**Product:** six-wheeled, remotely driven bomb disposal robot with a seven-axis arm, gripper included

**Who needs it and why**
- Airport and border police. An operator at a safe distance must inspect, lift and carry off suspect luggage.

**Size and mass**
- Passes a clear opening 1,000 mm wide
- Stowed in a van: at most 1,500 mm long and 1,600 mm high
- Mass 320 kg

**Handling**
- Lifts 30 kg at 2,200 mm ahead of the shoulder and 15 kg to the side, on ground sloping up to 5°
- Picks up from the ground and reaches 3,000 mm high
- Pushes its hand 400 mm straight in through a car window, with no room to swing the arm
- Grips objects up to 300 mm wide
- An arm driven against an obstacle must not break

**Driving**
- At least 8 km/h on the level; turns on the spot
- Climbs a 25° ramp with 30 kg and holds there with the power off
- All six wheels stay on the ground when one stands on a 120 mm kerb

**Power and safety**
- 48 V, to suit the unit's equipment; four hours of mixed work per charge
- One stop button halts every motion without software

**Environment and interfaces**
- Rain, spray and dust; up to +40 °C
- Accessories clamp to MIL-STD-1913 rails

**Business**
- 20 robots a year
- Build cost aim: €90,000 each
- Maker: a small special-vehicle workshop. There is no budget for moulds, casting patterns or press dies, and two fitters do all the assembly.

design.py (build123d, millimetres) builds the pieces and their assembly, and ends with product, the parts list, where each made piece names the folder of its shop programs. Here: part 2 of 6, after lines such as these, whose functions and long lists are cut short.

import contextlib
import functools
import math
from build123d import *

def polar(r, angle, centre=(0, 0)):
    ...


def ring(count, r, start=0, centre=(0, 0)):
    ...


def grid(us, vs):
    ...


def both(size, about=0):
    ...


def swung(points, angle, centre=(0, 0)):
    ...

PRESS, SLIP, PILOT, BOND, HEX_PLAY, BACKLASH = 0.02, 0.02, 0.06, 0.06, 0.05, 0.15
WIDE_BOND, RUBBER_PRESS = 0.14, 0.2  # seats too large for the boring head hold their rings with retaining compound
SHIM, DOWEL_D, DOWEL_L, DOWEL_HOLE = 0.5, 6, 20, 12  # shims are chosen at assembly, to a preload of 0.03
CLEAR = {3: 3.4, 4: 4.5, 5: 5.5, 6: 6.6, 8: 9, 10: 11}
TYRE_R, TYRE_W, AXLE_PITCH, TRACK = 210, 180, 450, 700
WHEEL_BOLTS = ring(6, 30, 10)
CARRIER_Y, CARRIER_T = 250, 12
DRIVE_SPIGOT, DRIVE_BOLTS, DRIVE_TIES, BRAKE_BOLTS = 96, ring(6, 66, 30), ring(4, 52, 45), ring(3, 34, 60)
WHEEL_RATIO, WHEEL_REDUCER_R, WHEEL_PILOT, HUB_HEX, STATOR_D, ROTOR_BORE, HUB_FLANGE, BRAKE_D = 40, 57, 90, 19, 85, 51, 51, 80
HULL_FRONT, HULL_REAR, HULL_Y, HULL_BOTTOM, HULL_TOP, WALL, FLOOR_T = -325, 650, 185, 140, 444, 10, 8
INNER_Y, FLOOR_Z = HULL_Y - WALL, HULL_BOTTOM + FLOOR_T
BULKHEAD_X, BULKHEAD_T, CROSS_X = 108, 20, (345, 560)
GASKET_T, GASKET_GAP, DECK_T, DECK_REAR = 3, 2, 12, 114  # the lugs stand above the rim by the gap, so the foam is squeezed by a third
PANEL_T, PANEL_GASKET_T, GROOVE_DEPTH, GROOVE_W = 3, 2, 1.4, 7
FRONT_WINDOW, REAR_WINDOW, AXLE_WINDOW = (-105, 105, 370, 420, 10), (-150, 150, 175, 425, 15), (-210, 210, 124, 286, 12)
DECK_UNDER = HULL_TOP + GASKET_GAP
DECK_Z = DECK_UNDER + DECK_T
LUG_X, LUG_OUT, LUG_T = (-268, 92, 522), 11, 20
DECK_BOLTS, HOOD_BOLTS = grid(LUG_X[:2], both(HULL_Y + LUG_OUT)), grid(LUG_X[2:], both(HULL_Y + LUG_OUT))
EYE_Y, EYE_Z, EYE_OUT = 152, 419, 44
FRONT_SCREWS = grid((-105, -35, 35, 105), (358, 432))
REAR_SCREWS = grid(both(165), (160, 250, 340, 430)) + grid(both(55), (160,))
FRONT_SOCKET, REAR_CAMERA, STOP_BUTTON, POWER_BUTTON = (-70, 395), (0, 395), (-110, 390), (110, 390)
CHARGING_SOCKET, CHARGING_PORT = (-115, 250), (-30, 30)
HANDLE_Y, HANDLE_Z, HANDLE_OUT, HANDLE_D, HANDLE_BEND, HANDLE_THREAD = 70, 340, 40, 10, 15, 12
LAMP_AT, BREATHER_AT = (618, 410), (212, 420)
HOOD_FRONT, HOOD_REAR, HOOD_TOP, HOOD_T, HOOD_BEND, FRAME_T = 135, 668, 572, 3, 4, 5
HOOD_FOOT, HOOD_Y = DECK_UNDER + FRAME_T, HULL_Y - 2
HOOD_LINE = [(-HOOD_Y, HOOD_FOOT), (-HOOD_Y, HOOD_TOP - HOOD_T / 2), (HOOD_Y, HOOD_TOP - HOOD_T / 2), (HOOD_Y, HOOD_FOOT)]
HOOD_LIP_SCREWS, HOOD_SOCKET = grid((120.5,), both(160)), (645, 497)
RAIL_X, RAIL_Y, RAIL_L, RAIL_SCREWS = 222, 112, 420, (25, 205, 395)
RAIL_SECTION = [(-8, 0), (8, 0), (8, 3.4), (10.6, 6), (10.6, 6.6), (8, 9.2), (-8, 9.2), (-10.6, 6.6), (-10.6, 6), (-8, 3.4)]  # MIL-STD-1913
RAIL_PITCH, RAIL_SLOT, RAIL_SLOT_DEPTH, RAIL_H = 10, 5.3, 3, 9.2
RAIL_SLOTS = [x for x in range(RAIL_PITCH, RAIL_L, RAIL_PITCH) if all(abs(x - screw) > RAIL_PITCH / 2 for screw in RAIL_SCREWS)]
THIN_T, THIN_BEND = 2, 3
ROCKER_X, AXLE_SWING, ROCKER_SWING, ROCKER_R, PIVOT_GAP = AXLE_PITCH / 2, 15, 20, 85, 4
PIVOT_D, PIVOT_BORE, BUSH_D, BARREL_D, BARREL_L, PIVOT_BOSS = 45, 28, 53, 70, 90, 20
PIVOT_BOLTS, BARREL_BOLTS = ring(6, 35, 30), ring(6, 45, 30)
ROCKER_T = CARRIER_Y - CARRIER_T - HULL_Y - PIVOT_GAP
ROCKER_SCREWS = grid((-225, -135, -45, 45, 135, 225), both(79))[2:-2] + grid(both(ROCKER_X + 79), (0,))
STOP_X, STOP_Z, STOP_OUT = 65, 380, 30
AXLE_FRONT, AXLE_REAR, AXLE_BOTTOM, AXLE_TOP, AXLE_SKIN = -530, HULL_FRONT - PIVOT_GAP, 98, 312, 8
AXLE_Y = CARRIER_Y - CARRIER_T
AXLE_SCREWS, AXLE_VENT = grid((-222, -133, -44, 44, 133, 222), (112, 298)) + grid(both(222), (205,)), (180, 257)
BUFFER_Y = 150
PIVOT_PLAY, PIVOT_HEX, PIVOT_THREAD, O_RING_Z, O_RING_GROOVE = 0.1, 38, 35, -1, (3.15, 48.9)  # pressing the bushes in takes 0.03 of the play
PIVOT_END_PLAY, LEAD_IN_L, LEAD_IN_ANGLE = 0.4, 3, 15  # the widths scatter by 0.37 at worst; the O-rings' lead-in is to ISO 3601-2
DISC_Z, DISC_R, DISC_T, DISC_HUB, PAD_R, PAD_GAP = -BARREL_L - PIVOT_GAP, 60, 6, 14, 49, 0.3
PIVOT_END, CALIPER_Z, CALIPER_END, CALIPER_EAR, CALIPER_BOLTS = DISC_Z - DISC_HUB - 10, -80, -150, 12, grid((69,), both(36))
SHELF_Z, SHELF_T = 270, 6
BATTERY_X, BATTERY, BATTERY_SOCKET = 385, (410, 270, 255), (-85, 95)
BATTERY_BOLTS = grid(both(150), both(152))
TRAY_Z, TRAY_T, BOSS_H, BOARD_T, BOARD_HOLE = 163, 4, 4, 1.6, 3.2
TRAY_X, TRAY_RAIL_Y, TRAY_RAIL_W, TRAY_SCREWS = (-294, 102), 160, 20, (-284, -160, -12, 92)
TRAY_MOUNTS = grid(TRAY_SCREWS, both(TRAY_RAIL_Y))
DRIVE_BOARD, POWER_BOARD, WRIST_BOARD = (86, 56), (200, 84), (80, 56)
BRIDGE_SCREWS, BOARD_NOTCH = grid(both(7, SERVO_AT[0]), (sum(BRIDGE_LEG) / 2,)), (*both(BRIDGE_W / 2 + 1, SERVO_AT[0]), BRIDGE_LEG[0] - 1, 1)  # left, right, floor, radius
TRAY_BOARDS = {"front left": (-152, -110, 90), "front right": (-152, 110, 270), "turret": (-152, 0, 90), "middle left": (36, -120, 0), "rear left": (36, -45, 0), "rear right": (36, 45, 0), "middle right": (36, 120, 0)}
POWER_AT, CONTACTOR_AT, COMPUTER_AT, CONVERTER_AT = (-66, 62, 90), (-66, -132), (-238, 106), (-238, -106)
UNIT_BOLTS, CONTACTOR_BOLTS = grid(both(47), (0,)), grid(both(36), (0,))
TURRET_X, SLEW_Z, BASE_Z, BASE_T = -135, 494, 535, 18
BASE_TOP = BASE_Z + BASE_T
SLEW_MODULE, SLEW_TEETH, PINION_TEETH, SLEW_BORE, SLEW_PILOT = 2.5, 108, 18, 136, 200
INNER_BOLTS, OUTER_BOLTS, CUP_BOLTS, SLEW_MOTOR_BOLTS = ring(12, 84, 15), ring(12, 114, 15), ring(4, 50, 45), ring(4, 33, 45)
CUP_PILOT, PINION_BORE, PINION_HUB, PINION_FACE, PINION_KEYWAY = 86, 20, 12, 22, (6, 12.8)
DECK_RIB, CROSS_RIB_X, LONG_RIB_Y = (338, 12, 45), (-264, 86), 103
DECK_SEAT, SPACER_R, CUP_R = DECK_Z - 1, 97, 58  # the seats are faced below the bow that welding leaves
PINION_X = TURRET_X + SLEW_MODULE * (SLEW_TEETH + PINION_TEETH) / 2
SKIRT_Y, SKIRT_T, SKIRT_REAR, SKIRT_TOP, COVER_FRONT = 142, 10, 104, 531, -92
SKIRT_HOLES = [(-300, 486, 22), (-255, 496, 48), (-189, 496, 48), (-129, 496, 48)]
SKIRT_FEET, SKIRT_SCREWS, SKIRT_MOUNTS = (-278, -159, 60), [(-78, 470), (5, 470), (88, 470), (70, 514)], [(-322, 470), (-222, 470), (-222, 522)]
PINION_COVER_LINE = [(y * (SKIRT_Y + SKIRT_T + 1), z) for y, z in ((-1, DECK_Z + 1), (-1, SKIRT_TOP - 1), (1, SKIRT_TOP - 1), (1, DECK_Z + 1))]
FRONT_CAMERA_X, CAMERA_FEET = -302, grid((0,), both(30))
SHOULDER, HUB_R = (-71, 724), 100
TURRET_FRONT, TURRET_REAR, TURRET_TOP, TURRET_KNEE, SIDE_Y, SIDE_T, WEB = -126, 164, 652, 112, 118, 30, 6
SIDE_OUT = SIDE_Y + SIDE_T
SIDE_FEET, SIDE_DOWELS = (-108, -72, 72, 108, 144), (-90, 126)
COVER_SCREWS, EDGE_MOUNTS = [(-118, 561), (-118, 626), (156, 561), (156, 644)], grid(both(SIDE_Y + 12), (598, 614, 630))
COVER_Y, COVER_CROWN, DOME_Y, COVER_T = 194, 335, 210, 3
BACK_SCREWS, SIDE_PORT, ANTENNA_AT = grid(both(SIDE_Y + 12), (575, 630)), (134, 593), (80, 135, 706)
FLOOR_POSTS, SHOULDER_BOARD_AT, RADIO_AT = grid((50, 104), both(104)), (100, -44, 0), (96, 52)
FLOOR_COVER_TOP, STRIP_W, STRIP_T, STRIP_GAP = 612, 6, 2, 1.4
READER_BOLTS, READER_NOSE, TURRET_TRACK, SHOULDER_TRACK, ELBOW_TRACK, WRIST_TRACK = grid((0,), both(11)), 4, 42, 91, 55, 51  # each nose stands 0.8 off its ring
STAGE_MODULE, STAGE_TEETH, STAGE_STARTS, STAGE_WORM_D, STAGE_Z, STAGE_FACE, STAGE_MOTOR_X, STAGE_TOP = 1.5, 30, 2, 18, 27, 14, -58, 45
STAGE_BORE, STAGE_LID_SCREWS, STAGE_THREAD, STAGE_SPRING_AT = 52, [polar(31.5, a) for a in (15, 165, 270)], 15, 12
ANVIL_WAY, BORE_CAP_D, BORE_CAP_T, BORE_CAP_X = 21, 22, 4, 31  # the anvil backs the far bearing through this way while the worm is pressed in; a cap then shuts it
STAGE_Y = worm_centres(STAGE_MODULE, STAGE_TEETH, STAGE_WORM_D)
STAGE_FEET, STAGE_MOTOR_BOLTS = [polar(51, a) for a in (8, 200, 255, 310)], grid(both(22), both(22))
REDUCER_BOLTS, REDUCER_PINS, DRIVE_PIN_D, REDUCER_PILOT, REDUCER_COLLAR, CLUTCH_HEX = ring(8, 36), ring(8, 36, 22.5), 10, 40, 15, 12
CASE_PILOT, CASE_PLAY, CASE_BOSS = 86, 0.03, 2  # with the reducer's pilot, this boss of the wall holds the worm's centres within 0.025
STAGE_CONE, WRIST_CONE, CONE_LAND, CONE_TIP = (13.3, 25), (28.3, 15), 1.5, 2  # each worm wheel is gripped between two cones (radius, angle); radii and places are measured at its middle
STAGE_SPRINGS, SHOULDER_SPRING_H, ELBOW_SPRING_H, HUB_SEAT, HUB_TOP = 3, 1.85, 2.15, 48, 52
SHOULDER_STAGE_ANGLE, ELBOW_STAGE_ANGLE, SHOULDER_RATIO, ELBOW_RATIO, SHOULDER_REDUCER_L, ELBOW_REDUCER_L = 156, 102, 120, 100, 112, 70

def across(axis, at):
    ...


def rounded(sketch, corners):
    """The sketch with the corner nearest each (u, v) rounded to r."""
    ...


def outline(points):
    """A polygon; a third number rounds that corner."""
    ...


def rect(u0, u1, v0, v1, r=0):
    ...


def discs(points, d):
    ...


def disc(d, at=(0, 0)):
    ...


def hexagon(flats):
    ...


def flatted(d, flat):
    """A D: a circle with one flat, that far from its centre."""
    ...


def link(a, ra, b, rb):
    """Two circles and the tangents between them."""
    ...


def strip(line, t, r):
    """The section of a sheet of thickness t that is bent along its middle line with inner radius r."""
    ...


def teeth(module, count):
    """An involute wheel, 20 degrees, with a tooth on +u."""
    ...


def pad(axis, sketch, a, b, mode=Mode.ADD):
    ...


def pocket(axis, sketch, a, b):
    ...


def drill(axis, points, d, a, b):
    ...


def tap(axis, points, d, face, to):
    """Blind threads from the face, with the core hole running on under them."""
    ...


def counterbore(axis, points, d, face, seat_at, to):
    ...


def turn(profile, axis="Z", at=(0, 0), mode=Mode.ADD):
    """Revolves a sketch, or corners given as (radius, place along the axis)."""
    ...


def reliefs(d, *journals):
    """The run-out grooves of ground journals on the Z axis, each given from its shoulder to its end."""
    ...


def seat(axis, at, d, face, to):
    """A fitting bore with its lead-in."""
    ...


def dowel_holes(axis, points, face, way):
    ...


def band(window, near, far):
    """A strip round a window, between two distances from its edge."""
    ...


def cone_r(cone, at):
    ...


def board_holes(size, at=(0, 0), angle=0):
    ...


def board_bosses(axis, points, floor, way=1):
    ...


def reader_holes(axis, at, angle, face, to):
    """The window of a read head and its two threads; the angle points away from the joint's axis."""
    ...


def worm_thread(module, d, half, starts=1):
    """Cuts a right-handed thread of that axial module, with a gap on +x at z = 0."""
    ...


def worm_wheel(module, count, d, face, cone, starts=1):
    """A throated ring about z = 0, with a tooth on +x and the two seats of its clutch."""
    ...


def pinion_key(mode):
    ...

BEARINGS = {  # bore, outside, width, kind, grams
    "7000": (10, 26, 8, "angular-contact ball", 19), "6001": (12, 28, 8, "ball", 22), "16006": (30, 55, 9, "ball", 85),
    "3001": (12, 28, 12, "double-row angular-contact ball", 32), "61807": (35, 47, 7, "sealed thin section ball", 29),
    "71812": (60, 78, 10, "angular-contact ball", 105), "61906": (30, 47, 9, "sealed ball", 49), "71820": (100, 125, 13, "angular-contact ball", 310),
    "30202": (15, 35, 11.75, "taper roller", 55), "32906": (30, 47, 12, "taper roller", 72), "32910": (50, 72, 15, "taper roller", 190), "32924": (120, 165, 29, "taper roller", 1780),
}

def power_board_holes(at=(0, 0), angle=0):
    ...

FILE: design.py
@functools.cache
def make_wheel_reducer():
    with BuildPart() as part:
        pilot = (WHEEL_PILOT - PILOT) / 2
        turn([(10.1, 6), (pilot, 6, 0.5), (pilot, 8), (WHEEL_REDUCER_R, 8), (WHEEL_REDUCER_R, 40), (pilot, 40), (pilot, 42, 0.5), (25.1, 42), (25.1, 36.2), (35.1, 36.2), (35.1, 22), (10.1, 22), (10.1, 18.2), (14.1, 18.2), (14.1, 11.8), (10.1, 11.8)])
        drill("Z", DRIVE_TIES, CLEAR[5], 8, 40)
    return part.part


@functools.cache
def make_wheel_reducer_input():
    with BuildPart() as part:
        pad("Z", disc(20), 8, 21.8)
        pad("Z", disc(28), 12, 18)
        pocket("Z", flatted(10.04, 4.02), 8, 20)
    return part.part


@functools.cache
def make_wheel_reducer_output():
    with BuildPart() as part:
        pad("Z", disc(70), 22.2, 36)
        pad("Z", disc(50), 36, 40)
        pocket("Z", hexagon(HUB_HEX + HEX_PLAY), 26, 40)
    return part.part


@functools.cache
def make_hub_housing():
    with BuildPart() as part:
        cup = (47 - PRESS) / 2
        turn([(WHEEL_PILOT / 2, 40, 0.5), (WHEEL_REDUCER_R, 40), (WHEEL_REDUCER_R, HUB_FLANGE, 0.5), (38, HUB_FLANGE), (32, HUB_FLANGE + 6), (32, 86, 1), (cup, 86, 0.5), (cup, 67), (20.5, 67), (20.5, 61),
              (cup, 61), (cup, 42.5, 0.5), (WHEEL_PILOT / 2, 42.5)])
        drill("Z", DRIVE_TIES, CLEAR[5], 40, HUB_FLANGE)
    return part.part


@functools.cache
def make_hub_shaft():
    with BuildPart() as part:
        journal = 15 - SLIP / 2
        turn([(0, 27), (11.5, 27, 1), (11.5, 41), (journal, 41, 1), (journal, 79), (17.5, 79, 0.5), (17.5, 87), (39, 87), (39, 97, 0.5), (20, 97), (20, 108, 2), (0, 108)])
        pocket("Z", disc(30) - hexagon(HUB_HEX), 27, 41)
        drill("Z", WHEEL_BOLTS, 8, 87, 97)
    return part.part


# Suspension. A pivot's z runs outward from the hull's skin.


@functools.cache
def make_pivot_housing():
    with BuildPart() as part:
        barrel = (BARREL_D - PILOT) / 2
        turn([(BUSH_D / 2, -BARREL_L, 0.5), (barrel, -BARREL_L, 1), (barrel, -22), (54, -22, 1), (54, -WALL), (barrel, -WALL), (barrel, 0, 0.5), (BUSH_D / 2, 0, 0.5)])
        drill("Z", BARREL_BOLTS, CLEAR[8], -22, -WALL)
    return part.part


@functools.cache
def make_pivot_bush():
    with BuildPart() as part:
        body, flange = BUSH_D / 2 + 0.03, PIVOT_GAP - PIVOT_END_PLAY / 2
        turn([(PIVOT_D / 2, -30, 0.5), (body, -30, 0.5), (body, 0), (34, 0), (34, flange, 0.5), (PIVOT_D / 2, flange, 0.5)])
        drill("Z", [(0, 0)], O_RING_GROOVE[1], *both(O_RING_GROOVE[0] / 2, O_RING_Z))
    return part.part


@functools.cache
def make_pivot_o_ring():
    with BuildPart() as part:
        turn(disc(2.5, ((PIVOT_D - PIVOT_PLAY + O_RING_GROOVE[1]) / 4, O_RING_Z)))
    return part.part


@functools.cache
def make_pivot_shaft():
    with BuildPart() as part:
        journal, pilot, flange, neck = (PIVOT_D - PIVOT_PLAY) / 2, PIVOT_D / 2 - SLIP, PIVOT_GAP + PIVOT_BOSS, DISC_Z - DISC_HUB + 2
        corners = journal - LEAD_IN_L * math.tan(math.radians(LEAD_IN_ANGLE))  # the hexagon is turned down to pass the O-rings
        turn([(PIVOT_BORE / 2, PIVOT_END, 1), (PIVOT_THREAD / 2, PIVOT_END, 1), (PIVOT_THREAD / 2, neck), (corners, neck, 1), (corners, DISC_Z), (journal, DISC_Z + LEAD_IN_L), (journal, PIVOT_GAP),
              (pilot, PIVOT_GAP + 1), (pilot, flange), (44, flange), (44, flange + 8, 0.5), (PIVOT_BORE / 2, flange + 8, 5)])
        pocket("Z", disc(PIVOT_D + 1) - hexagon(PIVOT_HEX), neck, DISC_Z)
        drill("Z", PIVOT_BOLTS, CLEAR[8], flange, flange + 8)
    return part.part


@functools.cache
def make_brake_disc():
    with BuildPart() as part:
        turn([(PIVOT_HEX / 2 - 0.5, 0), (DISC_R, 0, 0.5), (DISC_R, -DISC_T, 0.5), (28, -DISC_T), (28, -DISC_HUB, 0.5), (PIVOT_HEX / 2 - 0.5, -DISC_HUB)])
        pocket("Z", hexagon(PIVOT_HEX + HEX_PLAY), -DISC_HUB, 0)
    return part.part


@functools.cache
def make_caliper_bracket():
    with BuildPart() as part:
        pad("X", rect(-48, 48, CALIPER_Z, -WALL), *both(10, CALIPER_BOLTS[0][0]))
        tap("Z", CALIPER_BOLTS, 10, CALIPER_Z, CALIPER_Z + 21)
    return part.part


@functools.cache
def make_pivot_brake():
    with BuildPart() as part:
        slot = (DISC_Z - DISC_T - PAD_GAP, DISC_Z + PAD_GAP)
        pad("Z", rect(36, 88, -24, 24, 8), CALIPER_END, CALIPER_Z)  # the fist slides on its carrier
        pad("Z", link(CALIPER_BOLTS[0], 11, CALIPER_BOLTS[1], 11), CALIPER_Z - CALIPER_EAR, CALIPER_Z)
        pocket("Z", disc(2 * DISC_R + 3), *slot)
        drill("Z", [(PAD_R, 0)], 22.1, slot[0] - 20, slot[0])
        drill("Z", CALIPER_BOLTS, CLEAR[10], CALIPER_Z - CALIPER_EAR, CALIPER_Z)
    return part.part


@functools.cache
def make_pivot_brake_pad():
    with BuildPart() as part:
        face = DISC_Z - DISC_T - PAD_GAP
        pad("Z", disc(22, (PAD_R, 0)), face - 20, face)
    return part.part


def rocker_outline(inset=0):
    return link((-ROCKER_X, 0), ROCKER_R - inset, (ROCKER_X, 0), ROCKER_R - inset)


@functools.cache
def make_rocker():
    with BuildPart() as part:
        pad("Z", rocker_outline(), 0, ROCKER_T)
        pocket("Z", rocker_outline(12), PIVOT_BOSS, ROCKER_T)
        for way in both(1):
            pocket("Z", link((way * 125, 0), ROCKER_R - 12, (way * ROCKER_X, 0), ROCKER_R - 12), 4, PIVOT_BOSS)
        seat("Z", (0, 0), PIVOT_D, PIVOT_BOSS, 0)
        drill("Z", PIVOT_BOLTS, 8, 0, PIVOT_BOSS)
        tap("Z", ROCKER_SCREWS, 6, ROCKER_T, ROCKER_T - 15)
    return part.part


def drive_holes(axis, at, face, to):
    seat(axis, at, DRIVE_SPIGOT, face, to)
    drill(axis, swung(DRIVE_BOLTS, 0, at), 8, face, to)


@functools.cache
def make_rocker_plate():
    with BuildPart() as part:
        pad("Z", rocker_outline(), 0, CARRIER_T)
        drill("Z", ROCKER_SCREWS, CLEAR[6], 0, CARRIER_T)
        for x in both(ROCKER_X):
            drive_holes("Z", (x, 0), CARRIER_T, 0)
    return part.part


@functools.cache
def make_stop_boss():
    with BuildPart() as part:
        turn([(0, 0), (22, 0), (22, 60, 2), (0, 60)])
        drill("Y", [(0, STOP_OUT)], 10, -23, 0)
        drill("Y", [(0, STOP_OUT)], CLEAR[10], 0, 23)
    return part.part


@functools.cache
def make_rocker_buffer():
    with BuildPart() as part:
        turn([(0, 0), (12.5, 0, 3), (12.5, 16), (5, 16), (5, 92, 1), (0, 92)])
    return part.part


@functools.cache
def make_axle_buffer():
    with BuildPart() as part:
        turn([(0, -WALL), (5, -WALL, 1), (5, 0), (12.5, 0), (12.5, 17, 1), (0, 17)])
        pocket("Z", hexagon(6), 12, 17)
    return part.part


@functools.cache
def make_axle_end():
    with BuildPart() as part:
        nose = AXLE_FRONT - 58
        pad("Y", outline([(AXLE_REAR, AXLE_BOTTOM - 12, 10), (AXLE_FRONT + 4, AXLE_BOTTOM - 12, 20), (nose, 205, 30), (nose, 304, 22), (-440, AXLE_TOP + 20, 300), (AXLE_REAR, AXLE_TOP + 10, 10)]), 0, CARRIER_T)
        drill("Y", [(nose + 27, 282), (nose + 27, 218)], 32, 0, CARRIER_T)
        drive_holes("Y", (-AXLE_PITCH, TYRE_R), CARRIER_T, 0)
        seat("Y", (-AXLE_PITCH, TYRE_R), DRIVE_SPIGOT, 0, 1)
    return part.part


@functools.cache
def make_axle_back():
    with BuildPart() as part:
        inside = AXLE_REAR - PIVOT_BOSS
        pad("X", rect(-AXLE_Y, AXLE_Y, AXLE_BOTTOM, AXLE_TOP), inside, AXLE_REAR)
        seat("X", (0, TYRE_R), PIVOT_D, inside, AXLE_REAR)
        drill("X", swung(PIVOT_BOLTS, 0, (0, TYRE_R)), 8, inside, AXLE_REAR)
        for middle in (0, 180):
            with BuildSketch(mode=Mode.PRIVATE) as slot:
                SlotArc(Edge.make_three_point_arc(*(polar(BUFFER_Y, middle + a, (0, TYRE_R)) for a in (0.4 - AXLE_SWING, 0, AXLE_SWING - 0.4))), 27)
            pocket("X", slot.sketch, AXLE_REAR - 15, AXLE_REAR)
    return part.part


@functools.cache
def make_axle_skin():
    with BuildPart() as part:
        pad("Z", rect(AXLE_FRONT + PANEL_T, AXLE_REAR, -AXLE_Y, AXLE_Y), 0, AXLE_SKIN)
    return part.part


@functools.cache
def make_axle_frame():
    with BuildPart() as part:
        pad("X", rect(-AXLE_Y, AXLE_Y, AXLE_BOTTOM, AXLE_TOP) - rect(*AXLE_WINDOW), AXLE_FRONT + PANEL_T, AXLE_FRONT + PANEL_T + WALL)
        drill("X", AXLE_SCREWS, 5, AXLE_FRONT, AXLE_FRONT + 20)
    return part.part


def panel(sketch, screws, window, face, way):
    """A cover that is screwed down on metal, with the groove for its gasket inside the screws."""
    pad("X", sketch, face, face + way * PANEL_T)
    drill("X", screws, CLEAR[5], face, face + way * PANEL_T)
    pocket("X", band(window, 0, GROOVE_W), face, face + way * GROOVE_DEPTH)


def panel_gasket(window, face, way):
    """At its free thickness, of which the cover squeezes 30%."""
    pad("X", band(window, 0.5, GROOVE_W - 0.5), face + way * GROOVE_DEPTH, face + way * (GROOVE_DEPTH - PANEL_GASKET_T))


@functools.cache
def make_axle_cover():
    with BuildPart() as part:
        panel(rect(2 - AXLE_Y, AXLE_Y - 2, AXLE_BOTTOM - 6, AXLE_TOP + 6, 5), AXLE_SCREWS, AXLE_WINDOW, AXLE_FRONT + PANEL_T, -1)
        drill("X", [AXLE_VENT], 6, AXLE_FRONT, AXLE_FRONT + PANEL_T)
    return part.part


@functools.cache
def make_axle_gasket():
    with BuildPart() as part:
        panel_gasket(AXLE_WINDOW, AXLE_FRONT + PANEL_T, -1)
    return part.part


# Hull


def pivot_holes(axis, at, face, to):
    seat(axis, at, BARREL_D, face, to)
    drill(axis, swung(BARREL_BOLTS, 0, at), 8, face, to)


@functools.cache
def make_hull_side():
    with BuildPart() as part:
        pad("Y", rect(HULL_FRONT, HULL_REAR, HULL_BOTTOM, HULL_TOP), 0, WALL)
        pivot_holes("Y", (ROCKER_X, TYRE_R), WALL, 0)
        seat("Y", (ROCKER_X, TYRE_R), BARREL_D, 0, 1)
        drill("Y", [LAMP_AT, BREATHER_AT], 12, 0, WALL)
    return part.part


def hull_section(top=HULL_TOP):
    return rect(-INNER_Y, INNER_Y, FLOOR_Z, top)


@functools.cache
def make_hull_floor():
    with BuildPart() as part:
        pad("Z", rect(HULL_FRONT, HULL_REAR, -INNER_Y, INNER_Y), HULL_BOTTOM, FLOOR_Z)
    return part.part


@functools.cache
def make_hull_front():
    with BuildPart() as part:
        span = (HULL_FRONT + WALL, HULL_FRONT)
        pad("X", hull_section() - rect(*FRONT_WINDOW), *span)
        pivot_holes("X", (0, TYRE_R), *span)
        drill("X", FRONT_SCREWS, 5, *span)
        drill("X", grid(both(BUFFER_Y), (TYRE_R,)), 10, *span)
    return part.part


@functools.cache
def make_hull_rear():
    with BuildPart() as part:
        pad("X", hull_section() - rect(*REAR_WINDOW), HULL_REAR - WALL, HULL_REAR)
        drill("X", REAR_SCREWS, 5, HULL_REAR - WALL, HULL_REAR)
    return part.part


@functools.cache
def make_main_bulkhead():
    with BuildPart() as part:
        pad("X", hull_section() - rect(-155, 155, 168, 420, 20), BULKHEAD_X, BULKHEAD_X + BULKHEAD_T)
        tap("Z", HOOD_LIP_SCREWS, 5, HULL_TOP, HULL_TOP - 12)
    return part.part


@functools.cache
def make_low_bulkhead():
    with BuildPart() as part:
        pad("X", hull_section(SHELF_Z) - rect(-150, -15, 168, 250, 15) - rect(15, 150, 168, 250, 15), 0, SHELF_T)
    return part.part


@functools.cache
def make_battery_shelf():
    with BuildPart() as part:
        pad("Z", rect(190, 600, -INNER_Y, INNER_Y) - rect(170, 310, -110, 110, 15) - rect(360, 535, -110, 110, 15), SHELF_Z, SHELF_Z + SHELF_T)
        drill("Z", swung(BATTERY_BOLTS, 0, (BATTERY_X, 0)), 6, SHELF_Z, SHELF_Z + SHELF_T)
    return part.part


def lug_outline(x=0, y=0, way=1, root=0):
    return outline([(x - 18, y - way * root), (x + 18, y - way * root), (x + 18, y + way * 22, 16), (x - 18, y + way * 22, 16)])


@functools.cache
def make_hull_lug():
    with BuildPart() as part:
        pad("Z", lug_outline(), -LUG_T, 0)
        drill("Z", [(0, LUG_OUT)], 8, -LUG_T, 0)
    return part.part


@functools.cache
def make_tow_eye():
    with BuildPart() as part:
        pad("Y", outline([(0, -23), (0, 23), (-EYE_OUT - 23, 23, 22), (-EYE_OUT - 23, -23, 22)]) - disc(26, (-EYE_OUT, 0)), -5, 5)
    return part.part


def with_lugs(sketch, places):
    for x, way in grid(places, both(1)):
        sketch += lug_outline(x, way * HULL_Y, way, 5)
    return sketch


@functools.cache
def make_rim_gasket():
    with BuildPart() as part:
        bays = rect(HULL_FRONT + WALL, BULKHEAD_X, -INNER_Y, INNER_Y) + rect(BULKHEAD_X + BULKHEAD_T, HULL_REAR - WALL, -INNER_Y, INNER_Y)
        pad("Z", rect(HULL_FRONT, HULL_REAR, *both(HULL_Y - 0.5)) - bays, 0, GASKET_T)
        drill("Z", HOOD_LIP_SCREWS, 8.2, 0, GASKET_T)
    return part.part


@functools.cache
def make_front_panel():
    with BuildPart() as part:
        panel(rect(-120, 120, 349, 441, 6), FRONT_SCREWS, FRONT_WINDOW, HULL_FRONT, -1)
        drill("X", [FRONT_SOCKET], 16.2, HULL_FRONT - PANEL_T, HULL_FRONT)
    return part.part


@functools.cache
def make_front_gasket():
    with BuildPart() as part:
        panel_gasket(FRONT_WINDOW, HULL_FRONT, -1)
    return part.part


@functools.cache
def make_rear_panel():
    with BuildPart() as part:
        panel(rect(-178, 178, 146, 441, 8), REAR_SCREWS + grid(both(HANDLE_Y), (HANDLE_Z,)), REAR_WINDOW, HULL_REAR, 1)
        drill("X", [REAR_CAMERA, STOP_BUTTON, POWER_BUTTON, CHARGING_SOCKET], 16.2, HULL_REAR, HULL_REAR + PANEL_T)
    return part.part


@functools.cache
def make_rear_gasket():
    with BuildPart() as part:
        panel_gasket(REAR_WINDOW, HULL_REAR, 1)
    return part.part


@functools.cache
def make_rear_handle():
    with BuildPart() as part:
        with BuildLine(Plane.XZ) as path:
            FilletPolyline((-HANDLE_Y, 0), (-HANDLE_Y, HANDLE_OUT), (HANDLE_Y, HANDLE_OUT), (HANDLE_Y, 0), radius=HANDLE_BEND)
        sweep(disc(HANDLE_D, (-HANDLE_Y, 0)), path.line)
        tap("Z", grid(both(HANDLE_Y), (0,)), 5, 0, HANDLE_THREAD)
    return part.part


def stem(length=14):
    """The M16 x 1 neck of a panel part."""
    pad("Z", disc(16), -length, 0)


@functools.cache
def make_panel_nut():
    with BuildPart() as part:
        pad("Z", hexagon(19) - disc(16), 0, 4)
    return part.part


@functools.cache
def make_accessory_socket():
    with BuildPart() as part:
        stem()
        turn([(0, 0), (10.5, 0), (10.5, 3), (9, 3), (9, 10), (11, 10), (11, 18, 1.5), (6, 18), (6, 26), (0, 26)])
    return part.part


@functools.cache
def make_socket_lid():
    with BuildPart() as part:
        turn([(0, 9), (6, 9), (6, 0), (10, 0), (10, 12, 1), (0, 12)])
    return part.part


@functools.cache
def make_angled_socket():
    with BuildPart() as part:
        stem()
        pad("Z", rect(-13, 13, -13, 13, 4), 0, 26)
        turn([(0, 13), (9, 13), (9, 26), (12, 26), (12, 44, 1.5), (0, 44)], "X", (0, 14))
        pocket("Z", rect(*both(6.2), *both(2.5)), -14, -8.5)  # JST PH 5 socket
    return part.part


@functools.cache
def make_socket_cap():
    with BuildPart() as part:
        turn([(0, 0), (11.7, 0), (11.7, -6), (13.5, -6), (13.5, 6), (7, 9), (7, 20, 2), (0, 20)])
    return part.part


@functools.cache
def make_stop_button():
    with BuildPart() as part:
        stem(32)
        turn(outline([(0, 0), (11, 0), (11, 10), (20, 12), (20, 22, 5), (0, 24)]))
    return part.part


@functools.cache
def make_power_button():
    with BuildPart() as part:
        stem(25)
        turn(outline([(0, 0), (10, 0), (10, 10, 7), (0, 10)]))
    return part.part


@functools.cache
def make_marker_lamp():
    with BuildPart() as part:
        turn([(0, -14), (6, -14), (6, 0), (25, 0), (25, 28, 3), (19, 28), (19, 26), (0, 26)])
    return part.part


@functools.cache
def make_vent_plug():
    with BuildPart() as part:
        turn([(0, -6), (3, -6, 0.5), (3, 0), (4.5, 0), (4.5, 7, 1), (0, 7)])
        pad("Z", hexagon(10), 0, 4)
    return part.part


@functools.cache
def make_breather():
    """Its hose hangs in a loop, which keeps spray off the membrane."""
    with BuildPart() as part:
        pad("Z", disc(12), -WALL, 0)
        pad("Z", rect(-11, 11, -11, 11, 3), 0, 18)
        turn([(0, -26), (6.5, -26, 1), (6.5, -11), (0, -11)], "Y", (0, 10))
        with BuildLine(Plane.XY.offset(10)) as hose:
            FilletPolyline((0, -26), (0, -36), (44, -52), (36, -84), (2, -78), radius=12)
        sweep(across("Y", -26) * disc(6, (0, 10)), hose.line)
    return part.part


@functools.cache
def make_rear_camera():
    with BuildPart() as part:
        stem()
        pad("Z", rect(-50, 50, -22, 22, 8), 0, 30)
        drill("Z", grid((-32, 0, 32), (0,)), 24, 27, 30)
    return part.part


@functools.cache
def make_front_camera():
    with BuildPart() as part:
        pad("Z", rect(-20, 20, -38, 38, 8), 0, 14)
        pad("Y", link((0, 20), 18, (0, 44), 24), -36, 36)
        turn([(0, -32), (13, -32), (13, -35), (17, -35), (17, 0), (0, 0)], "X", (0, 44))
        pad("X", discs(grid(both(27), (44,)), 13), -28, 0)
        drill("Z", CAMERA_FEET, 5, 0, 11)
    return part.part


@functools.cache
def make_hood():
    with BuildPart() as part:
        pad("X", strip(HOOD_LINE, HOOD_T, HOOD_BEND), HOOD_FRONT, HOOD_REAR)
        drill("Z", grid([RAIL_X + x for x in RAIL_SCREWS], both(RAIL_Y)), CLEAR[4], HOOD_TOP - HOOD_T, HOOD_TOP)
        drill("Y", [HOOD_SOCKET], 16.2, -HULL_Y, -INNER_Y)
    return part.part


@functools.cache
def make_hood_end():
    with BuildPart() as part:
        y, top = HOOD_Y - HOOD_T / 2 - 0.1, HOOD_TOP - HOOD_T - 0.1
        pad("X", outline([(-y, HOOD_FOOT), (y, HOOD_FOOT), (y, top, HOOD_BEND), (-y, top, HOOD_BEND)]), 0, HOOD_T)
    return part.part


@functools.cache
def make_hood_frame():
    with BuildPart() as part:
        pad("Z", with_lugs(rect(DECK_REAR + 0.5, HOOD_REAR, -HULL_Y, HULL_Y), LUG_X[2:]) - rect(150, 632, -168, 168, 10), DECK_UNDER, HOOD_FOOT)
        drill("Z", HOOD_BOLTS, CLEAR[8], DECK_UNDER, HOOD_FOOT)
        drill("Z", HOOD_LIP_SCREWS, CLEAR[5], DECK_UNDER, HOOD_FOOT)
    return part.part


@functools.cache
def make_hood_rail():
    with BuildPart() as part:
        pad("X", outline(RAIL_SECTION), 0, RAIL_L)
        pocket("Z", Sketch([rect(*both(RAIL_SLOT / 2, x), -12, 12).face() for x in RAIL_SLOTS]), RAIL_H - RAIL_SLOT_DEPTH, RAIL_H)
        drill("Z", grid(RAIL_SCREWS, (0,)), 4, 0, 10)
    return part.part


# Battery and electronics


@functools.cache
def make_battery():
    with BuildPart() as part:
        long, wide, high = BATTERY
        pad("Z", rect(*both(long / 2), *both(wide / 2), 12), 0, high)
        for x in both(150):
            pad("Z", rect(x - 20, x + 20, -165, 165, 6), 0, 6)
            pad("X", rect(-60, 60, high - 5, high + 24, 4) - rect(-48, 48, high - 6, high + 16), x - 10, x + 10)
        drill("Z", BATTERY_BOLTS, CLEAR[6], 0, 6)
        pocket("X", rect(*both(18.2, BATTERY_SOCKET[0]), *both(8.4, BATTERY_SOCKET[1])), -long / 2, 15.5 - long / 2)  # SB50 socket, with the web between its poles
        pad("X", rect(*both(0.8, BATTERY_SOCKET[0]), *both(8.4, BATTERY_SOCKET[1])), -long / 2, 15.5 - long / 2)
        for y in both(9, BATTERY_SOCKET[0]):
            pad("X", rect(*both(3.5, y), *both(1, BATTERY_SOCKET[1])), 8 - long / 2, 15.5 - long / 2)
        pocket("X", rect(*both(8, CHARGING_PORT[0]), *both(4.3, CHARGING_PORT[1])), long / 2 - 8.5, long / 2)  # XT60 socket
        pad("X", discs(grid(both(3.6, CHARGING_PORT[0]), CHARGING_PORT[1:]), 3.5), long / 2 - 8.5, long / 2 - 1)
    return part.part


@functools.cache
def make_tray_rail():
    """Takes the tray's heat to the hull."""
    with BuildPart() as part:
        pad("Z", rect(*TRAY_X, *both(TRAY_RAIL_W / 2)), FLOOR_Z, TRAY_Z)
        drill("Z", grid(TRAY_SCREWS, (0,)), 6, FLOOR_Z, TRAY_Z)
    return part.part


@functools.cache
def make_electronics_tray():
    with BuildPart() as part:
        top = TRAY_Z + TRAY_T
        pad("Z", rect(*TRAY_X, *both(TRAY_RAIL_Y + TRAY_RAIL_W / 2), 10) - rect(-320, -204, *both(DISC_R + 2), 12), TRAY_Z, top)
        points = power_board_holes(POWER_AT[:2], POWER_AT[2]) + [p for x, y, angle in TRAY_BOARDS.values() for p in board_holes(DRIVE_BOARD, (x, y), angle)]
        pad("Z", discs(points, 7), top, top + BOSS_H)
        drill("Z", points, 3, TRAY_Z, top + BOSS_H)
        drill("Z", [p for x, y, angle in TRAY_BOARDS.values() for p in swung(BRIDGE_SCREWS, angle, (x, y))], 3, TRAY_Z, top)
        drill("Z", TRAY_MOUNTS, CLEAR[6], TRAY_Z, top)
        drill("Z", swung(UNIT_BOLTS, 0, COMPUTER_AT) + swung(UNIT_BOLTS, 0, CONVERTER_AT) + swung(CONTACTOR_BOLTS, 0, CONTACTOR_AT), 4, TRAY_Z, top)
    return part.part


def cased_unit(wide, high):
    pad("Z", rect(-52, 52, *both(wide / 2), 4), 0, 3)
    pad("Z", rect(-41, 41, *both(wide / 2), 4), 3, high)
    drill("Z", UNIT_BOLTS, CLEAR[4], 0, 3)


@functools.cache
def make_computer():
    with BuildPart() as part:
        cased_unit(84, 50)
        pocket("Z", rect(*both(3.7, 20), *both(11.2, 12)), 43.5, 50)  # Micro-Fit 2x7 socket
        pocket("Z", disc(9.5, (20, -25)) - disc(6.35, (20, -25)), 45.5, 50)  # SMA jack
    return part.part


@functools.cache
def make_converter():
    with BuildPart() as part:
        cased_unit(84, 36)
        pocket("Z", rect(*both(5, 20), *both(7.1)), 26.5, 36)  # Mini-Fit 2x3 socket
    return part.part


@functools.cache
def make_radio():
    with BuildPart() as part:
        cased_unit(56, 20)
        pocket("Y", rect(*both(3.7, -16), *both(3.7, 12)), -28, -21.5)  # Micro-Fit 2x2 socket
        pocket("Y", disc(9.5, (32, 12)) - disc(6.35, (32, 12)), -28, -23.5)  # SMA jacks
        for y in (-18, 10):
            pocket("X", disc(9.5, (y, 12)) - disc(6.35, (y, 12)), -41, -36.5)
    return part.part


@functools.cache
def make_contactor():
    with BuildPart() as part:
        pad("Z", rect(-42, 42, -26, 26, 6), 0, 3)
        pad("Z", rect(-30, 30, -26, 26, 8), 3, 58)
        pad("Z", discs(grid(both(15), (0,)), 6), 58, 70)
        drill("Z", CONTACTOR_BOLTS, CLEAR[4], 0, 3)
    return part.part


# Pedestal


def skirt_screws():
    return grid(SKIRT_FEET, both(SKIRT_Y + SKIRT_T / 2)) + grid((SKIRT_REAR - SKIRT_T / 2,), both(90))


@functools.cache
def make_deck():
    with BuildPart() as part:
        span = (DECK_UNDER, DECK_Z)
        pad("Z", with_lugs(rect(HULL_FRONT - 8, DECK_REAR, -HULL_Y, HULL_Y, 4), LUG_X[:2]), *span)
        pocket("Z", disc(2 * SPACER_R + 6, (TURRET_X, 0)) + disc(2 * CUP_R + 6, (PINION_X, 0)), DECK_SEAT, DECK_Z)
        seat("Z", (TURRET_X, 0), SLEW_BORE, DECK_SEAT, DECK_UNDER)
        seat("Z", (PINION_X, 0), CUP_PILOT, DECK_SEAT, DECK_UNDER)
        drill("Z", swung(INNER_BOLTS, 0, (TURRET_X, 0)), CLEAR[10], *span)
        drill("Z", swung(CUP_BOLTS, 0, (PINION_X, 0)), CLEAR[6], *span)
        drill("Z", DECK_BOLTS, CLEAR[8], *span)
        drill("Z", skirt_screws() + swung(CAMERA_FEET, 0, (FRONT_CAMERA_X, 0)), CLEAR[5], *span)
        drill("Z", [(FRONT_CAMERA_X, 0)], 16, *span)
    return part.part


@functools.cache
def make_deck_rib():
    with BuildPart() as part:
        long, thick, high = DECK_RIB
        pad("Y", rect(*both(long / 2), -high, 0), *both(thick / 2))
    return part.part


@functools.cache
def make_skirt():
    with BuildPart() as part:
        pad("Y", outline([(HULL_FRONT - 8, DECK_Z), (SKIRT_REAR, DECK_Z), (SKIRT_REAR, SKIRT_TOP - 6), (COVER_FRONT - 1, SKIRT_TOP - 6), (COVER_FRONT - 1, SKIRT_TOP), (-292, SKIRT_TOP, 12), (HULL_FRONT - 16, 482, 8)]), 0, SKIRT_T)
        for x, z, d in SKIRT_HOLES:
            drill("Y", [(x, z)], d, 0, SKIRT_T)
        drill("Y", SKIRT_SCREWS + SKIRT_MOUNTS, 5, 0, SKIRT_T)
        tap("Z", grid(SKIRT_FEET, (SKIRT_T / 2,)), 5, DECK_Z, DECK_Z + 10)
    return part.part


@functools.cache
def make_skirt_back():
    with BuildPart() as part:
        pad("X", rect(0.3 - SKIRT_Y, SKIRT_Y - 0.3, DECK_Z, SKIRT_TOP - 2.5), SKIRT_REAR - SKIRT_T, SKIRT_REAR)
        tap("Z", skirt_screws()[-2:], 5, DECK_Z, DECK_Z + 10)
    return part.part


@functools.cache
def make_pinion_cover():
    with BuildPart() as part:
        pad("X", strip(PINION_COVER_LINE, THIN_T, THIN_BEND), COVER_FRONT, SKIRT_REAR)
        drill("Z", [(TURRET_X, 0)], 264, SKIRT_TOP - 2, SKIRT_TOP)
        drill("Y", SKIRT_SCREWS, 6, -HULL_Y, HULL_Y)
    return part.part


@functools.cache
def make_slewing_spacer():
    with BuildPart() as part:
        pilot, top = (SLEW_BORE - PILOT) / 2, BASE_Z - 2
        turn([(62, DECK_Z - 5), (pilot, DECK_Z - 5, 0.5), (pilot, DECK_SEAT), (SPACER_R, DECK_SEAT), (SPACER_R, SLEW_Z, 1), (pilot, SLEW_Z), (pilot, top, 1), (25, top, 1), (25, top - 4, 1), (62, top - 4)])
        drill("Z", INNER_BOLTS, CLEAR[10], DECK_SEAT, SLEW_Z)
        reader_holes("Z", polar(TURRET_TRACK, 180), 180, top - 4, top)
    return part.part


@functools.cache
def make_slewing_inner_ring():
    with BuildPart() as part:
        turn([(SLEW_BORE / 2, 0, 1), (99.8, 0), (99.8, 17), (103.8, 21), (99.8, 25), (99.8, 36), (SLEW_BORE / 2, 36)])
        drill("Z", INNER_BOLTS, 10, 0, 24)
    return part.part


@functools.cache
def make_slewing_outer_ring():
    with BuildPart() as part:
        pad("Z", teeth(SLEW_MODULE, SLEW_TEETH), 7, 29)
        pad("Z", disc(256), 29, BASE_Z - SLEW_Z)
        turn([(0, 7), (100, 7), (100, 16.9), (104.1, 21), (100, 25.1), (100, 41), (0, 41)], mode=Mode.SUBTRACT)
        drill("Z", OUTER_BOLTS, 10, 19, 41)
    return part.part

@functools.cache
def make_motor_cup():
    with BuildPart() as part:
        pilot = (CUP_PILOT - PILOT) / 2
        turn([(40.5, DECK_Z - 5), (pilot, DECK_Z - 5, 0.5), (pilot, DECK_SEAT), (CUP_R, DECK_SEAT), (CUP_R, SLEW_Z, 1), (25, SLEW_Z), (25, SLEW_Z - 8, 0.5), (40.5, SLEW_Z - 8)])
        tap("Z", CUP_BOLTS, 6, DECK_SEAT, DECK_Z + 15)
        drill("Z", SLEW_MOTOR_BOLTS, CLEAR[6], SLEW_Z - 8, SLEW_Z)
    return part.part


def gearmotor(d, length, pilot, shaft, bolts, thread):
    """A round gearmotor behind z = 0: gearhead and motor."""
    r = d / 2
    turn([(0, -length), (r - 1, -length, 1), (r - 1, -0.45 * length), (r, -0.45 * length), (r, 0, 0.5), (pilot / 2 - PILOT / 2, 0), (pilot / 2 - PILOT / 2, 2), (shaft / 2 + 0.05, 2), (shaft / 2 + 0.05, -18), (0, -18)])
    drill("Z", bolts, thread, -2.5 * thread, 0)


def flanged_motor(d, length, pilot, shaft, bolts):
    """A motor behind z = 0 with a square flange; its pilot holds the worm's bearing."""
    pad("Z", rect(*both(d / 2), *both(d / 2), 5), -6, 0)
    turn([(0, -length), (d / 2 - 0.5, -length, 2), (d / 2 - 0.5, -3), (pilot / 2 - PILOT / 2, -3), (pilot / 2 - PILOT / 2, 4, 0.3), (pilot / 2 - 3, 4), (pilot / 2 - 3, 2), (0, 2)])
    drill("Z", [(0, 0)], shaft + 0.1, -18, 2)
    drill("Z", bolts, CLEAR[4], -6, 0)


def hollow_output(d, bore):
    pad("Z", disc(d), -17.9, 1.5)
    pocket("Z", flatted(bore + 0.04, bore / 2 - 0.98), -15, 1.5)


@functools.cache
def make_turret_motor():
    with BuildPart() as part:
        gearmotor(80, 170, 50, 25, SLEW_MOTOR_BOLTS, 6)
    return part.part


@functools.cache
def make_turret_motor_shaft():
    with BuildPart() as part:
        r = (PINION_BORE - SLIP) / 2
        turn([(0, -17.9), (12.5, -17.9), (12.5, 3), (r, 3), (r, 36.5, 0.5), (2.5, 36.5), (2.5, 23), (0, 23)])
        pinion_key(Mode.SUBTRACT)
    return part.part


@functools.cache
def make_turret_pinion():
    with BuildPart() as part:
        pad("Z", teeth(SLEW_MODULE, PINION_TEETH), 0, PINION_FACE)
        pad("Z", disc(36), -PINION_HUB, 0)
        seat("Z", (0, 0), PINION_BORE, -PINION_HUB, PINION_FACE)
        pocket("Z", rect(0, PINION_KEYWAY[1], *both(PINION_KEYWAY[0] / 2)), -PINION_HUB, PINION_FACE)
    return part.part


# Turret


@functools.cache
def make_turret_base():
    with BuildPart() as part:
        pad("Z", rect(TURRET_FRONT, TURRET_REAR, -SIDE_OUT, SIDE_OUT, 3), BASE_Z, BASE_TOP)
        pad("Z", disc(SLEW_PILOT - PILOT) - disc(180), BASE_Z - 3, BASE_Z)
        pad("Z", disc(58), BASE_TOP, BASE_TOP + BOSS_H)  # keeps water out of the cable way
        seat("Z", (0, 0), 50, BASE_TOP + BOSS_H, BASE_Z)
        counterbore("Z", OUTER_BOLTS, 10, BASE_TOP, BASE_TOP - 10.5, BASE_Z)
        drill("Z", grid(SIDE_FEET, both(SIDE_Y + SIDE_T / 2)), CLEAR[8], BASE_Z, BASE_TOP)
        drill("Z", grid(SIDE_FEET, both(SIDE_Y + SIDE_T / 2)), 14, BASE_Z, BASE_Z + 8.5)
        drill("Z", grid(SIDE_DOWELS, both(SIDE_Y + SIDE_T / 2)), DOWEL_D, BASE_Z, BASE_TOP)
        board_bosses("Z", board_holes(DRIVE_BOARD, SHOULDER_BOARD_AT[:2]), BASE_TOP)
        tap("Z", swung(BRIDGE_SCREWS, 0, SHOULDER_BOARD_AT[:2]), 3, BASE_TOP, BASE_TOP - 9)
        tap("Z", FLOOR_POSTS + swung(UNIT_BOLTS, 0, RADIO_AT), 4, BASE_TOP, BASE_TOP - 10)
    return part.part


def turret_outline(inset=0, bottom=BASE_TOP, reach=HUB_R - 1):
    top = polar(reach - inset, 45, SHOULDER)
    return [(TURRET_FRONT + inset, bottom + inset), (TURRET_REAR - inset, bottom + inset), (TURRET_REAR - inset, TURRET_TOP - inset), (TURRET_KNEE - inset / 2, TURRET_TOP - inset, 12), top, (TURRET_FRONT + inset, top[1])]


def turret_side(way):
    inner, floor, outer = way * SIDE_Y, way * (SIDE_Y + WEB), way * SIDE_OUT
    x, y, ledge = ANTENNA_AT
    points = turret_outline()
    points[4:4] = [(x + 14, 675, 12), (x + 14, ledge, 2), (x - 17, ledge, 10)]
    pad("Y", rounded(outline(points) + disc(2 * HUB_R, SHOULDER), [(TURRET_FRONT, 640, 10)]), inner, outer)
    room = outline([(-110, 578), (149, 578), (149, 640), (104, 640), polar(70, 45, SHOULDER), (-110, 740)]) + disc(176, SHOULDER)
    pocket("Y", rounded(room, [(-110, 578, 10), (149, 578, 10), (149, 640, 10)]), floor, outer)
    drill("Y", [SIDE_PORT], 26, inner, floor)
    tap("Y", COVER_SCREWS, 4, outer, outer - way * 10)
    tap("Z", grid(SIDE_FEET, (way * (SIDE_Y + SIDE_T / 2),)), 8, BASE_TOP, BASE_TOP + 18)
    dowel_holes("Z", grid(SIDE_DOWELS, (way * (SIDE_Y + SIDE_T / 2),)), BASE_TOP, 1)
    tap("X", [p for p in BACK_SCREWS if p[0] * way > 0], 5, TURRET_REAR, TURRET_REAR - 10)
    tap("X", [p for p in EDGE_MOUNTS if p[0] * way > 0], 5, TURRET_FRONT, TURRET_FRONT + 9)
    drill("Z", [(x, way * y)], 10, ledge - 16, ledge)
    drill("Z", [(x, way * y)], 8.5, 655, ledge)
    return inner, floor


def stage_holes(at, angle, inner, floor):
    """The boss that centres the worm case, and within it the reducer's seat."""
    boss = floor - CASE_BOSS
    pad("Y", disc(CASE_PILOT - CASE_PLAY, at), floor, boss)
    seat("Y", at, REDUCER_PILOT, inner, boss)
    drill("Y", swung(REDUCER_BOLTS, angle, at), CLEAR[8], inner, boss)
    drill("Y", swung(REDUCER_PINS, angle, at), DRIVE_PIN_D, inner, boss)
    drill("Y", swung(STAGE_FEET, angle, at), 5, inner, floor)


@functools.cache
def make_left_turret_side():
    with BuildPart() as part:
        stage_holes(SHOULDER, SHOULDER_STAGE_ANGLE, *turret_side(-1))
    return part.part


@functools.cache
def make_right_turret_side():
    with BuildPart() as part:
        inner, floor = turret_side(1)
        seat("Y", SHOULDER, 56, inner, floor)
        drill("Y", ring(6, 45, 0, SHOULDER), CLEAR[8], inner, floor)
        pocket("Y", link(polar(SHOULDER_TRACK, -60, SHOULDER), 18, polar(SHOULDER_TRACK + 12, -60, SHOULDER), 18), inner + READER_NOSE, floor)
        reader_holes("Y", polar(SHOULDER_TRACK, -60, SHOULDER), -60, inner + READER_NOSE, inner)
    return part.part


@functools.cache
def make_turret_back():
    with BuildPart() as part:
        pad("X", rect(-SIDE_OUT, SIDE_OUT, BASE_Z, TURRET_TOP, 3), TURRET_REAR, TURRET_REAR + 4)
        drill("X", BACK_SCREWS, CLEAR[5], TURRET_REAR, TURRET_REAR + 4)
    return part.part


def floor_cover_section(rear, inset=0):
    top = FLOOR_COVER_TOP - inset
    toe = [(TURRET_FRONT + 1 + 1.4 * inset, BASE_TOP)] if inset else [(TURRET_FRONT + 1, BASE_TOP + 2), (TURRET_FRONT + 1, BASE_TOP)]
    return outline(toe + [(rear, BASE_TOP), (rear, top), (-72 + 0.4 * inset, top, 20 - inset)])


@functools.cache
def make_turret_floor_cover():
    with BuildPart() as part:
        half, rear = SIDE_Y - STRIP_GAP, TURRET_REAR - STRIP_GAP
        pad("Y", floor_cover_section(rear), *both(half))
        pocket("Y", floor_cover_section(rear - COVER_T, COVER_T), *both(half - COVER_T))
        pocket("Y", floor_cover_section(rear, STRIP_W), *both(half))
        pad("Z", discs(FLOOR_POSTS, 14), BASE_TOP, FLOOR_COVER_TOP - 2)
        counterbore("Z", FLOOR_POSTS, 4, FLOOR_COVER_TOP, BASE_TOP + 4, BASE_TOP)
    return part.part


@functools.cache
def make_floor_cover_seal():
    """Round both sides and the back of the cover, at its free thickness, of which the walls squeeze 30%."""
    with BuildPart() as part:
        half, rear = SIDE_Y - STRIP_GAP, TURRET_REAR - STRIP_GAP
        pad("Y", floor_cover_section(rear + STRIP_T) - floor_cover_section(rear + STRIP_T, STRIP_W), *both(half + STRIP_T))
        pocket("Z", rect(TURRET_FRONT, rear, *both(half)), BASE_TOP, FLOOR_COVER_TOP)
    return part.part


def cover_body(inset):
    """The crowned flank and the dome of a shoulder cover, or the room under them."""
    start, r, top = SIDE_OUT - inset, HUB_R - 2 - inset, DOME_Y - inset
    with BuildPart() as body:
        pad("Y", outline(turret_outline(inset, BASE_Z, HUB_R - 16)), start, DOME_Y)
        pad("Z", disc(2 * (COVER_CROWN - inset), ((TURRET_FRONT + TURRET_REAR) / 2, COVER_Y - COVER_CROWN)), 500, 900, Mode.INTERSECT)
        crown = max(body.faces().filter_by(GeomType.CYLINDER), key=lambda face: face.area)
        fillet([e for e in crown.edges() if e.center().Z > TURRET_TOP - 5 and e.center().X > 0], 9 - inset)
        turn(outline([(0, start), (r, start), (r, SIDE_OUT + 8, 30), (r - 13, top - 4, 26 - inset), (30, top, 200), (0, top)]), "Y", SHOULDER)
    return body.part


@functools.cache
def make_right_shoulder_cover():
    with BuildPart() as part:
        add(cover_body(0))
        add(cover_body(COVER_T), mode=Mode.SUBTRACT)
        pad("Y", discs(COVER_SCREWS, 14), SIDE_OUT, SIDE_OUT + 13)
        counterbore("Y", COVER_SCREWS, 4, COVER_Y - 20, SIDE_OUT + 12, SIDE_OUT)
    return part.part


@functools.cache
def make_left_shoulder_cover():
    with BuildPart() as part:
        mirror(make_right_shoulder_cover(), Plane.XZ)
    return part.part


@functools.cache
def make_antenna():
    with BuildPart() as part:
        turn([(0, -12), (5, -12), (5, 0), (10, 0), (10, 24), (16.5, 36), (16.5, 136, 2), (9, 138), (9, 180), (6.5, 184), (6, 235), (3.5, 372, 1), (0, 372)])
    return part.part


# Worm stage with its overload clutch


@functools.cache
def make_worm_case():
    with BuildPart() as part:
        top, low, edge = 2 * STAGE_Z - 1, STAGE_TOP, STAGE_Y + 26.3
        neck = outline([(STAGE_MOTOR_X, -20, 10), (STAGE_MOTOR_X, edge), (-47, edge), (-18, 49.5, 20), (0, 49.5), (0, 0), polar(56, 214)])
        pad("Z", (disc(113) - rect(-40, 60, 49.5, 70)) + neck, 0, low)
        pad("Z", rect(STAGE_MOTOR_X, -47, STAGE_Y - 27, edge), low, top)
        seat("Z", (0, 0), CASE_PILOT, 0, 11)
        seat("Z", (0, 0), STAGE_BORE, low, 0)
        tap("Z", STAGE_LID_SCREWS, 4, low, low - 9)
        drill("Z", STAGE_FEET, CLEAR[5], 0, top)
        seat("X", (STAGE_Y, STAGE_Z), 26, STAGE_MOTOR_X, 27)
        drill("X", [(STAGE_Y, STAGE_Z)], ANVIL_WAY, 27, BORE_CAP_X)
        seat("X", (STAGE_Y, STAGE_Z), BORE_CAP_D, BORE_CAP_X + BORE_CAP_T, BORE_CAP_X)
        drill("X", [(STAGE_Y, STAGE_Z)], BORE_CAP_D + 3, BORE_CAP_X + BORE_CAP_T, 60)
        tap("X", swung(STAGE_MOTOR_BOLTS, 0, (STAGE_Y, STAGE_Z)), 4, STAGE_MOTOR_X, STAGE_MOTOR_X + 7.5)
    return part.part


@functools.cache
def make_worm_case_lid():
    with BuildPart() as part:
        spigot = (STAGE_BORE - PILOT) / 2
        turn([(0, 8.5), (23, 8.5), (23, -3), (spigot, -3, 0.5), (spigot, 0), (37, 0), (37, 3, 0.5), (26, 3), (26, 11, 1), (0, 11)])
        drill("Z", STAGE_LID_SCREWS, CLEAR[4], 0, 3)
    return part.part


@functools.cache
def make_bore_cap():
    with BuildPart() as part:
        rim, wall = (BORE_CAP_D + RUBBER_PRESS) / 2, 1.5
        turn([(0, BORE_CAP_T - wall), (rim - wall, BORE_CAP_T - wall), (rim - wall, 0), (rim, 0, 0.3), (rim, BORE_CAP_T), (0, BORE_CAP_T)])
    return part.part


STAGE_SHIM_X = STAGE_MOTOR_X + 4  # the motor's pilot holds the worm's bearings through a shim, which only takes up their play
STAGE_BEARING_X = STAGE_SHIM_X + SHIM
STAGE_SEAT, STAGE_NEAR, STAGE_FAR = 10.01, (STAGE_BEARING_X + BEARINGS["7000"][2], -55), (19, 27)  # ground seats of the bearings 7000
STAGE_WORM = [(0, -72), (4.5, -72, 0.5), (4.5, STAGE_NEAR[1]), (STAGE_SEAT / 2, STAGE_NEAR[1], 0.3), (STAGE_SEAT / 2, STAGE_NEAR[0]), (7, STAGE_NEAR[0]), (7, -STAGE_THREAD),
              (10.5, -11.5), (10.5, 11.5), (7, STAGE_THREAD), (7, STAGE_FAR[0]), (STAGE_SEAT / 2, STAGE_FAR[0]), (STAGE_SEAT / 2, STAGE_FAR[1], 0.5), (0, STAGE_FAR[1])]


@functools.cache
def make_stage_worm():
    with BuildPart() as part:
        turn(STAGE_WORM)
        reliefs(STAGE_SEAT, STAGE_NEAR, STAGE_FAR)
        pocket("Z", rect(3.5, 6, -6, 6), -72, -56)
        worm_thread(STAGE_MODULE, STAGE_WORM_D, STAGE_THREAD, STAGE_STARTS)
    return part.part


@functools.cache
def make_stage_wheel():
    with BuildPart() as part:
        worm_wheel(STAGE_MODULE, STAGE_TEETH, STAGE_WORM_D, STAGE_FACE, STAGE_CONE, STAGE_STARTS)
    return part.part


@functools.cache
def make_clutch_hub():
    with BuildPart() as part:
        tip = STAGE_Z - CONE_TIP
        turn([(CLUTCH_HEX / 2, 14), (cone_r(STAGE_CONE, STAGE_Z - 14), 14), (cone_r(STAGE_CONE, CONE_TIP), tip), (10, tip), (10, HUB_TOP, 0.7), (7.75, HUB_TOP), (7.75, HUB_SEAT), (CLUTCH_HEX / 2, HUB_SEAT)])
        pocket("Z", hexagon(CLUTCH_HEX + HEX_PLAY), 14, HUB_SEAT)
        pocket("Z", rect(-12, 12, 8.8, 12), STAGE_Z + 1, HUB_TOP)
    return part.part


def pressure_cone(cone, face, d, top, bore):
    neck = face / 2 + 1.5
    turn([(0, CONE_TIP), (cone_r(cone, CONE_TIP), CONE_TIP), (cone_r(cone, neck), neck), (d / 2, neck), (d / 2, top), (0, top)])
    pocket("Z", bore, CONE_TIP, top)


@functools.cache
def make_stage_cone():
    with BuildPart() as part:
        pressure_cone(STAGE_CONE, STAGE_FACE, 40, STAGE_SPRING_AT, Rot(0, 0, 90) * flatted(20.3, 8.95))
    return part.part


def disc_spring(outer, inner, t, high):
    turn([(outer / 2, 0), (outer / 2, t), (inner / 2 + 1, high), (inner / 2, high), (inner / 2, high - t), (outer / 2 - 1, 0)])
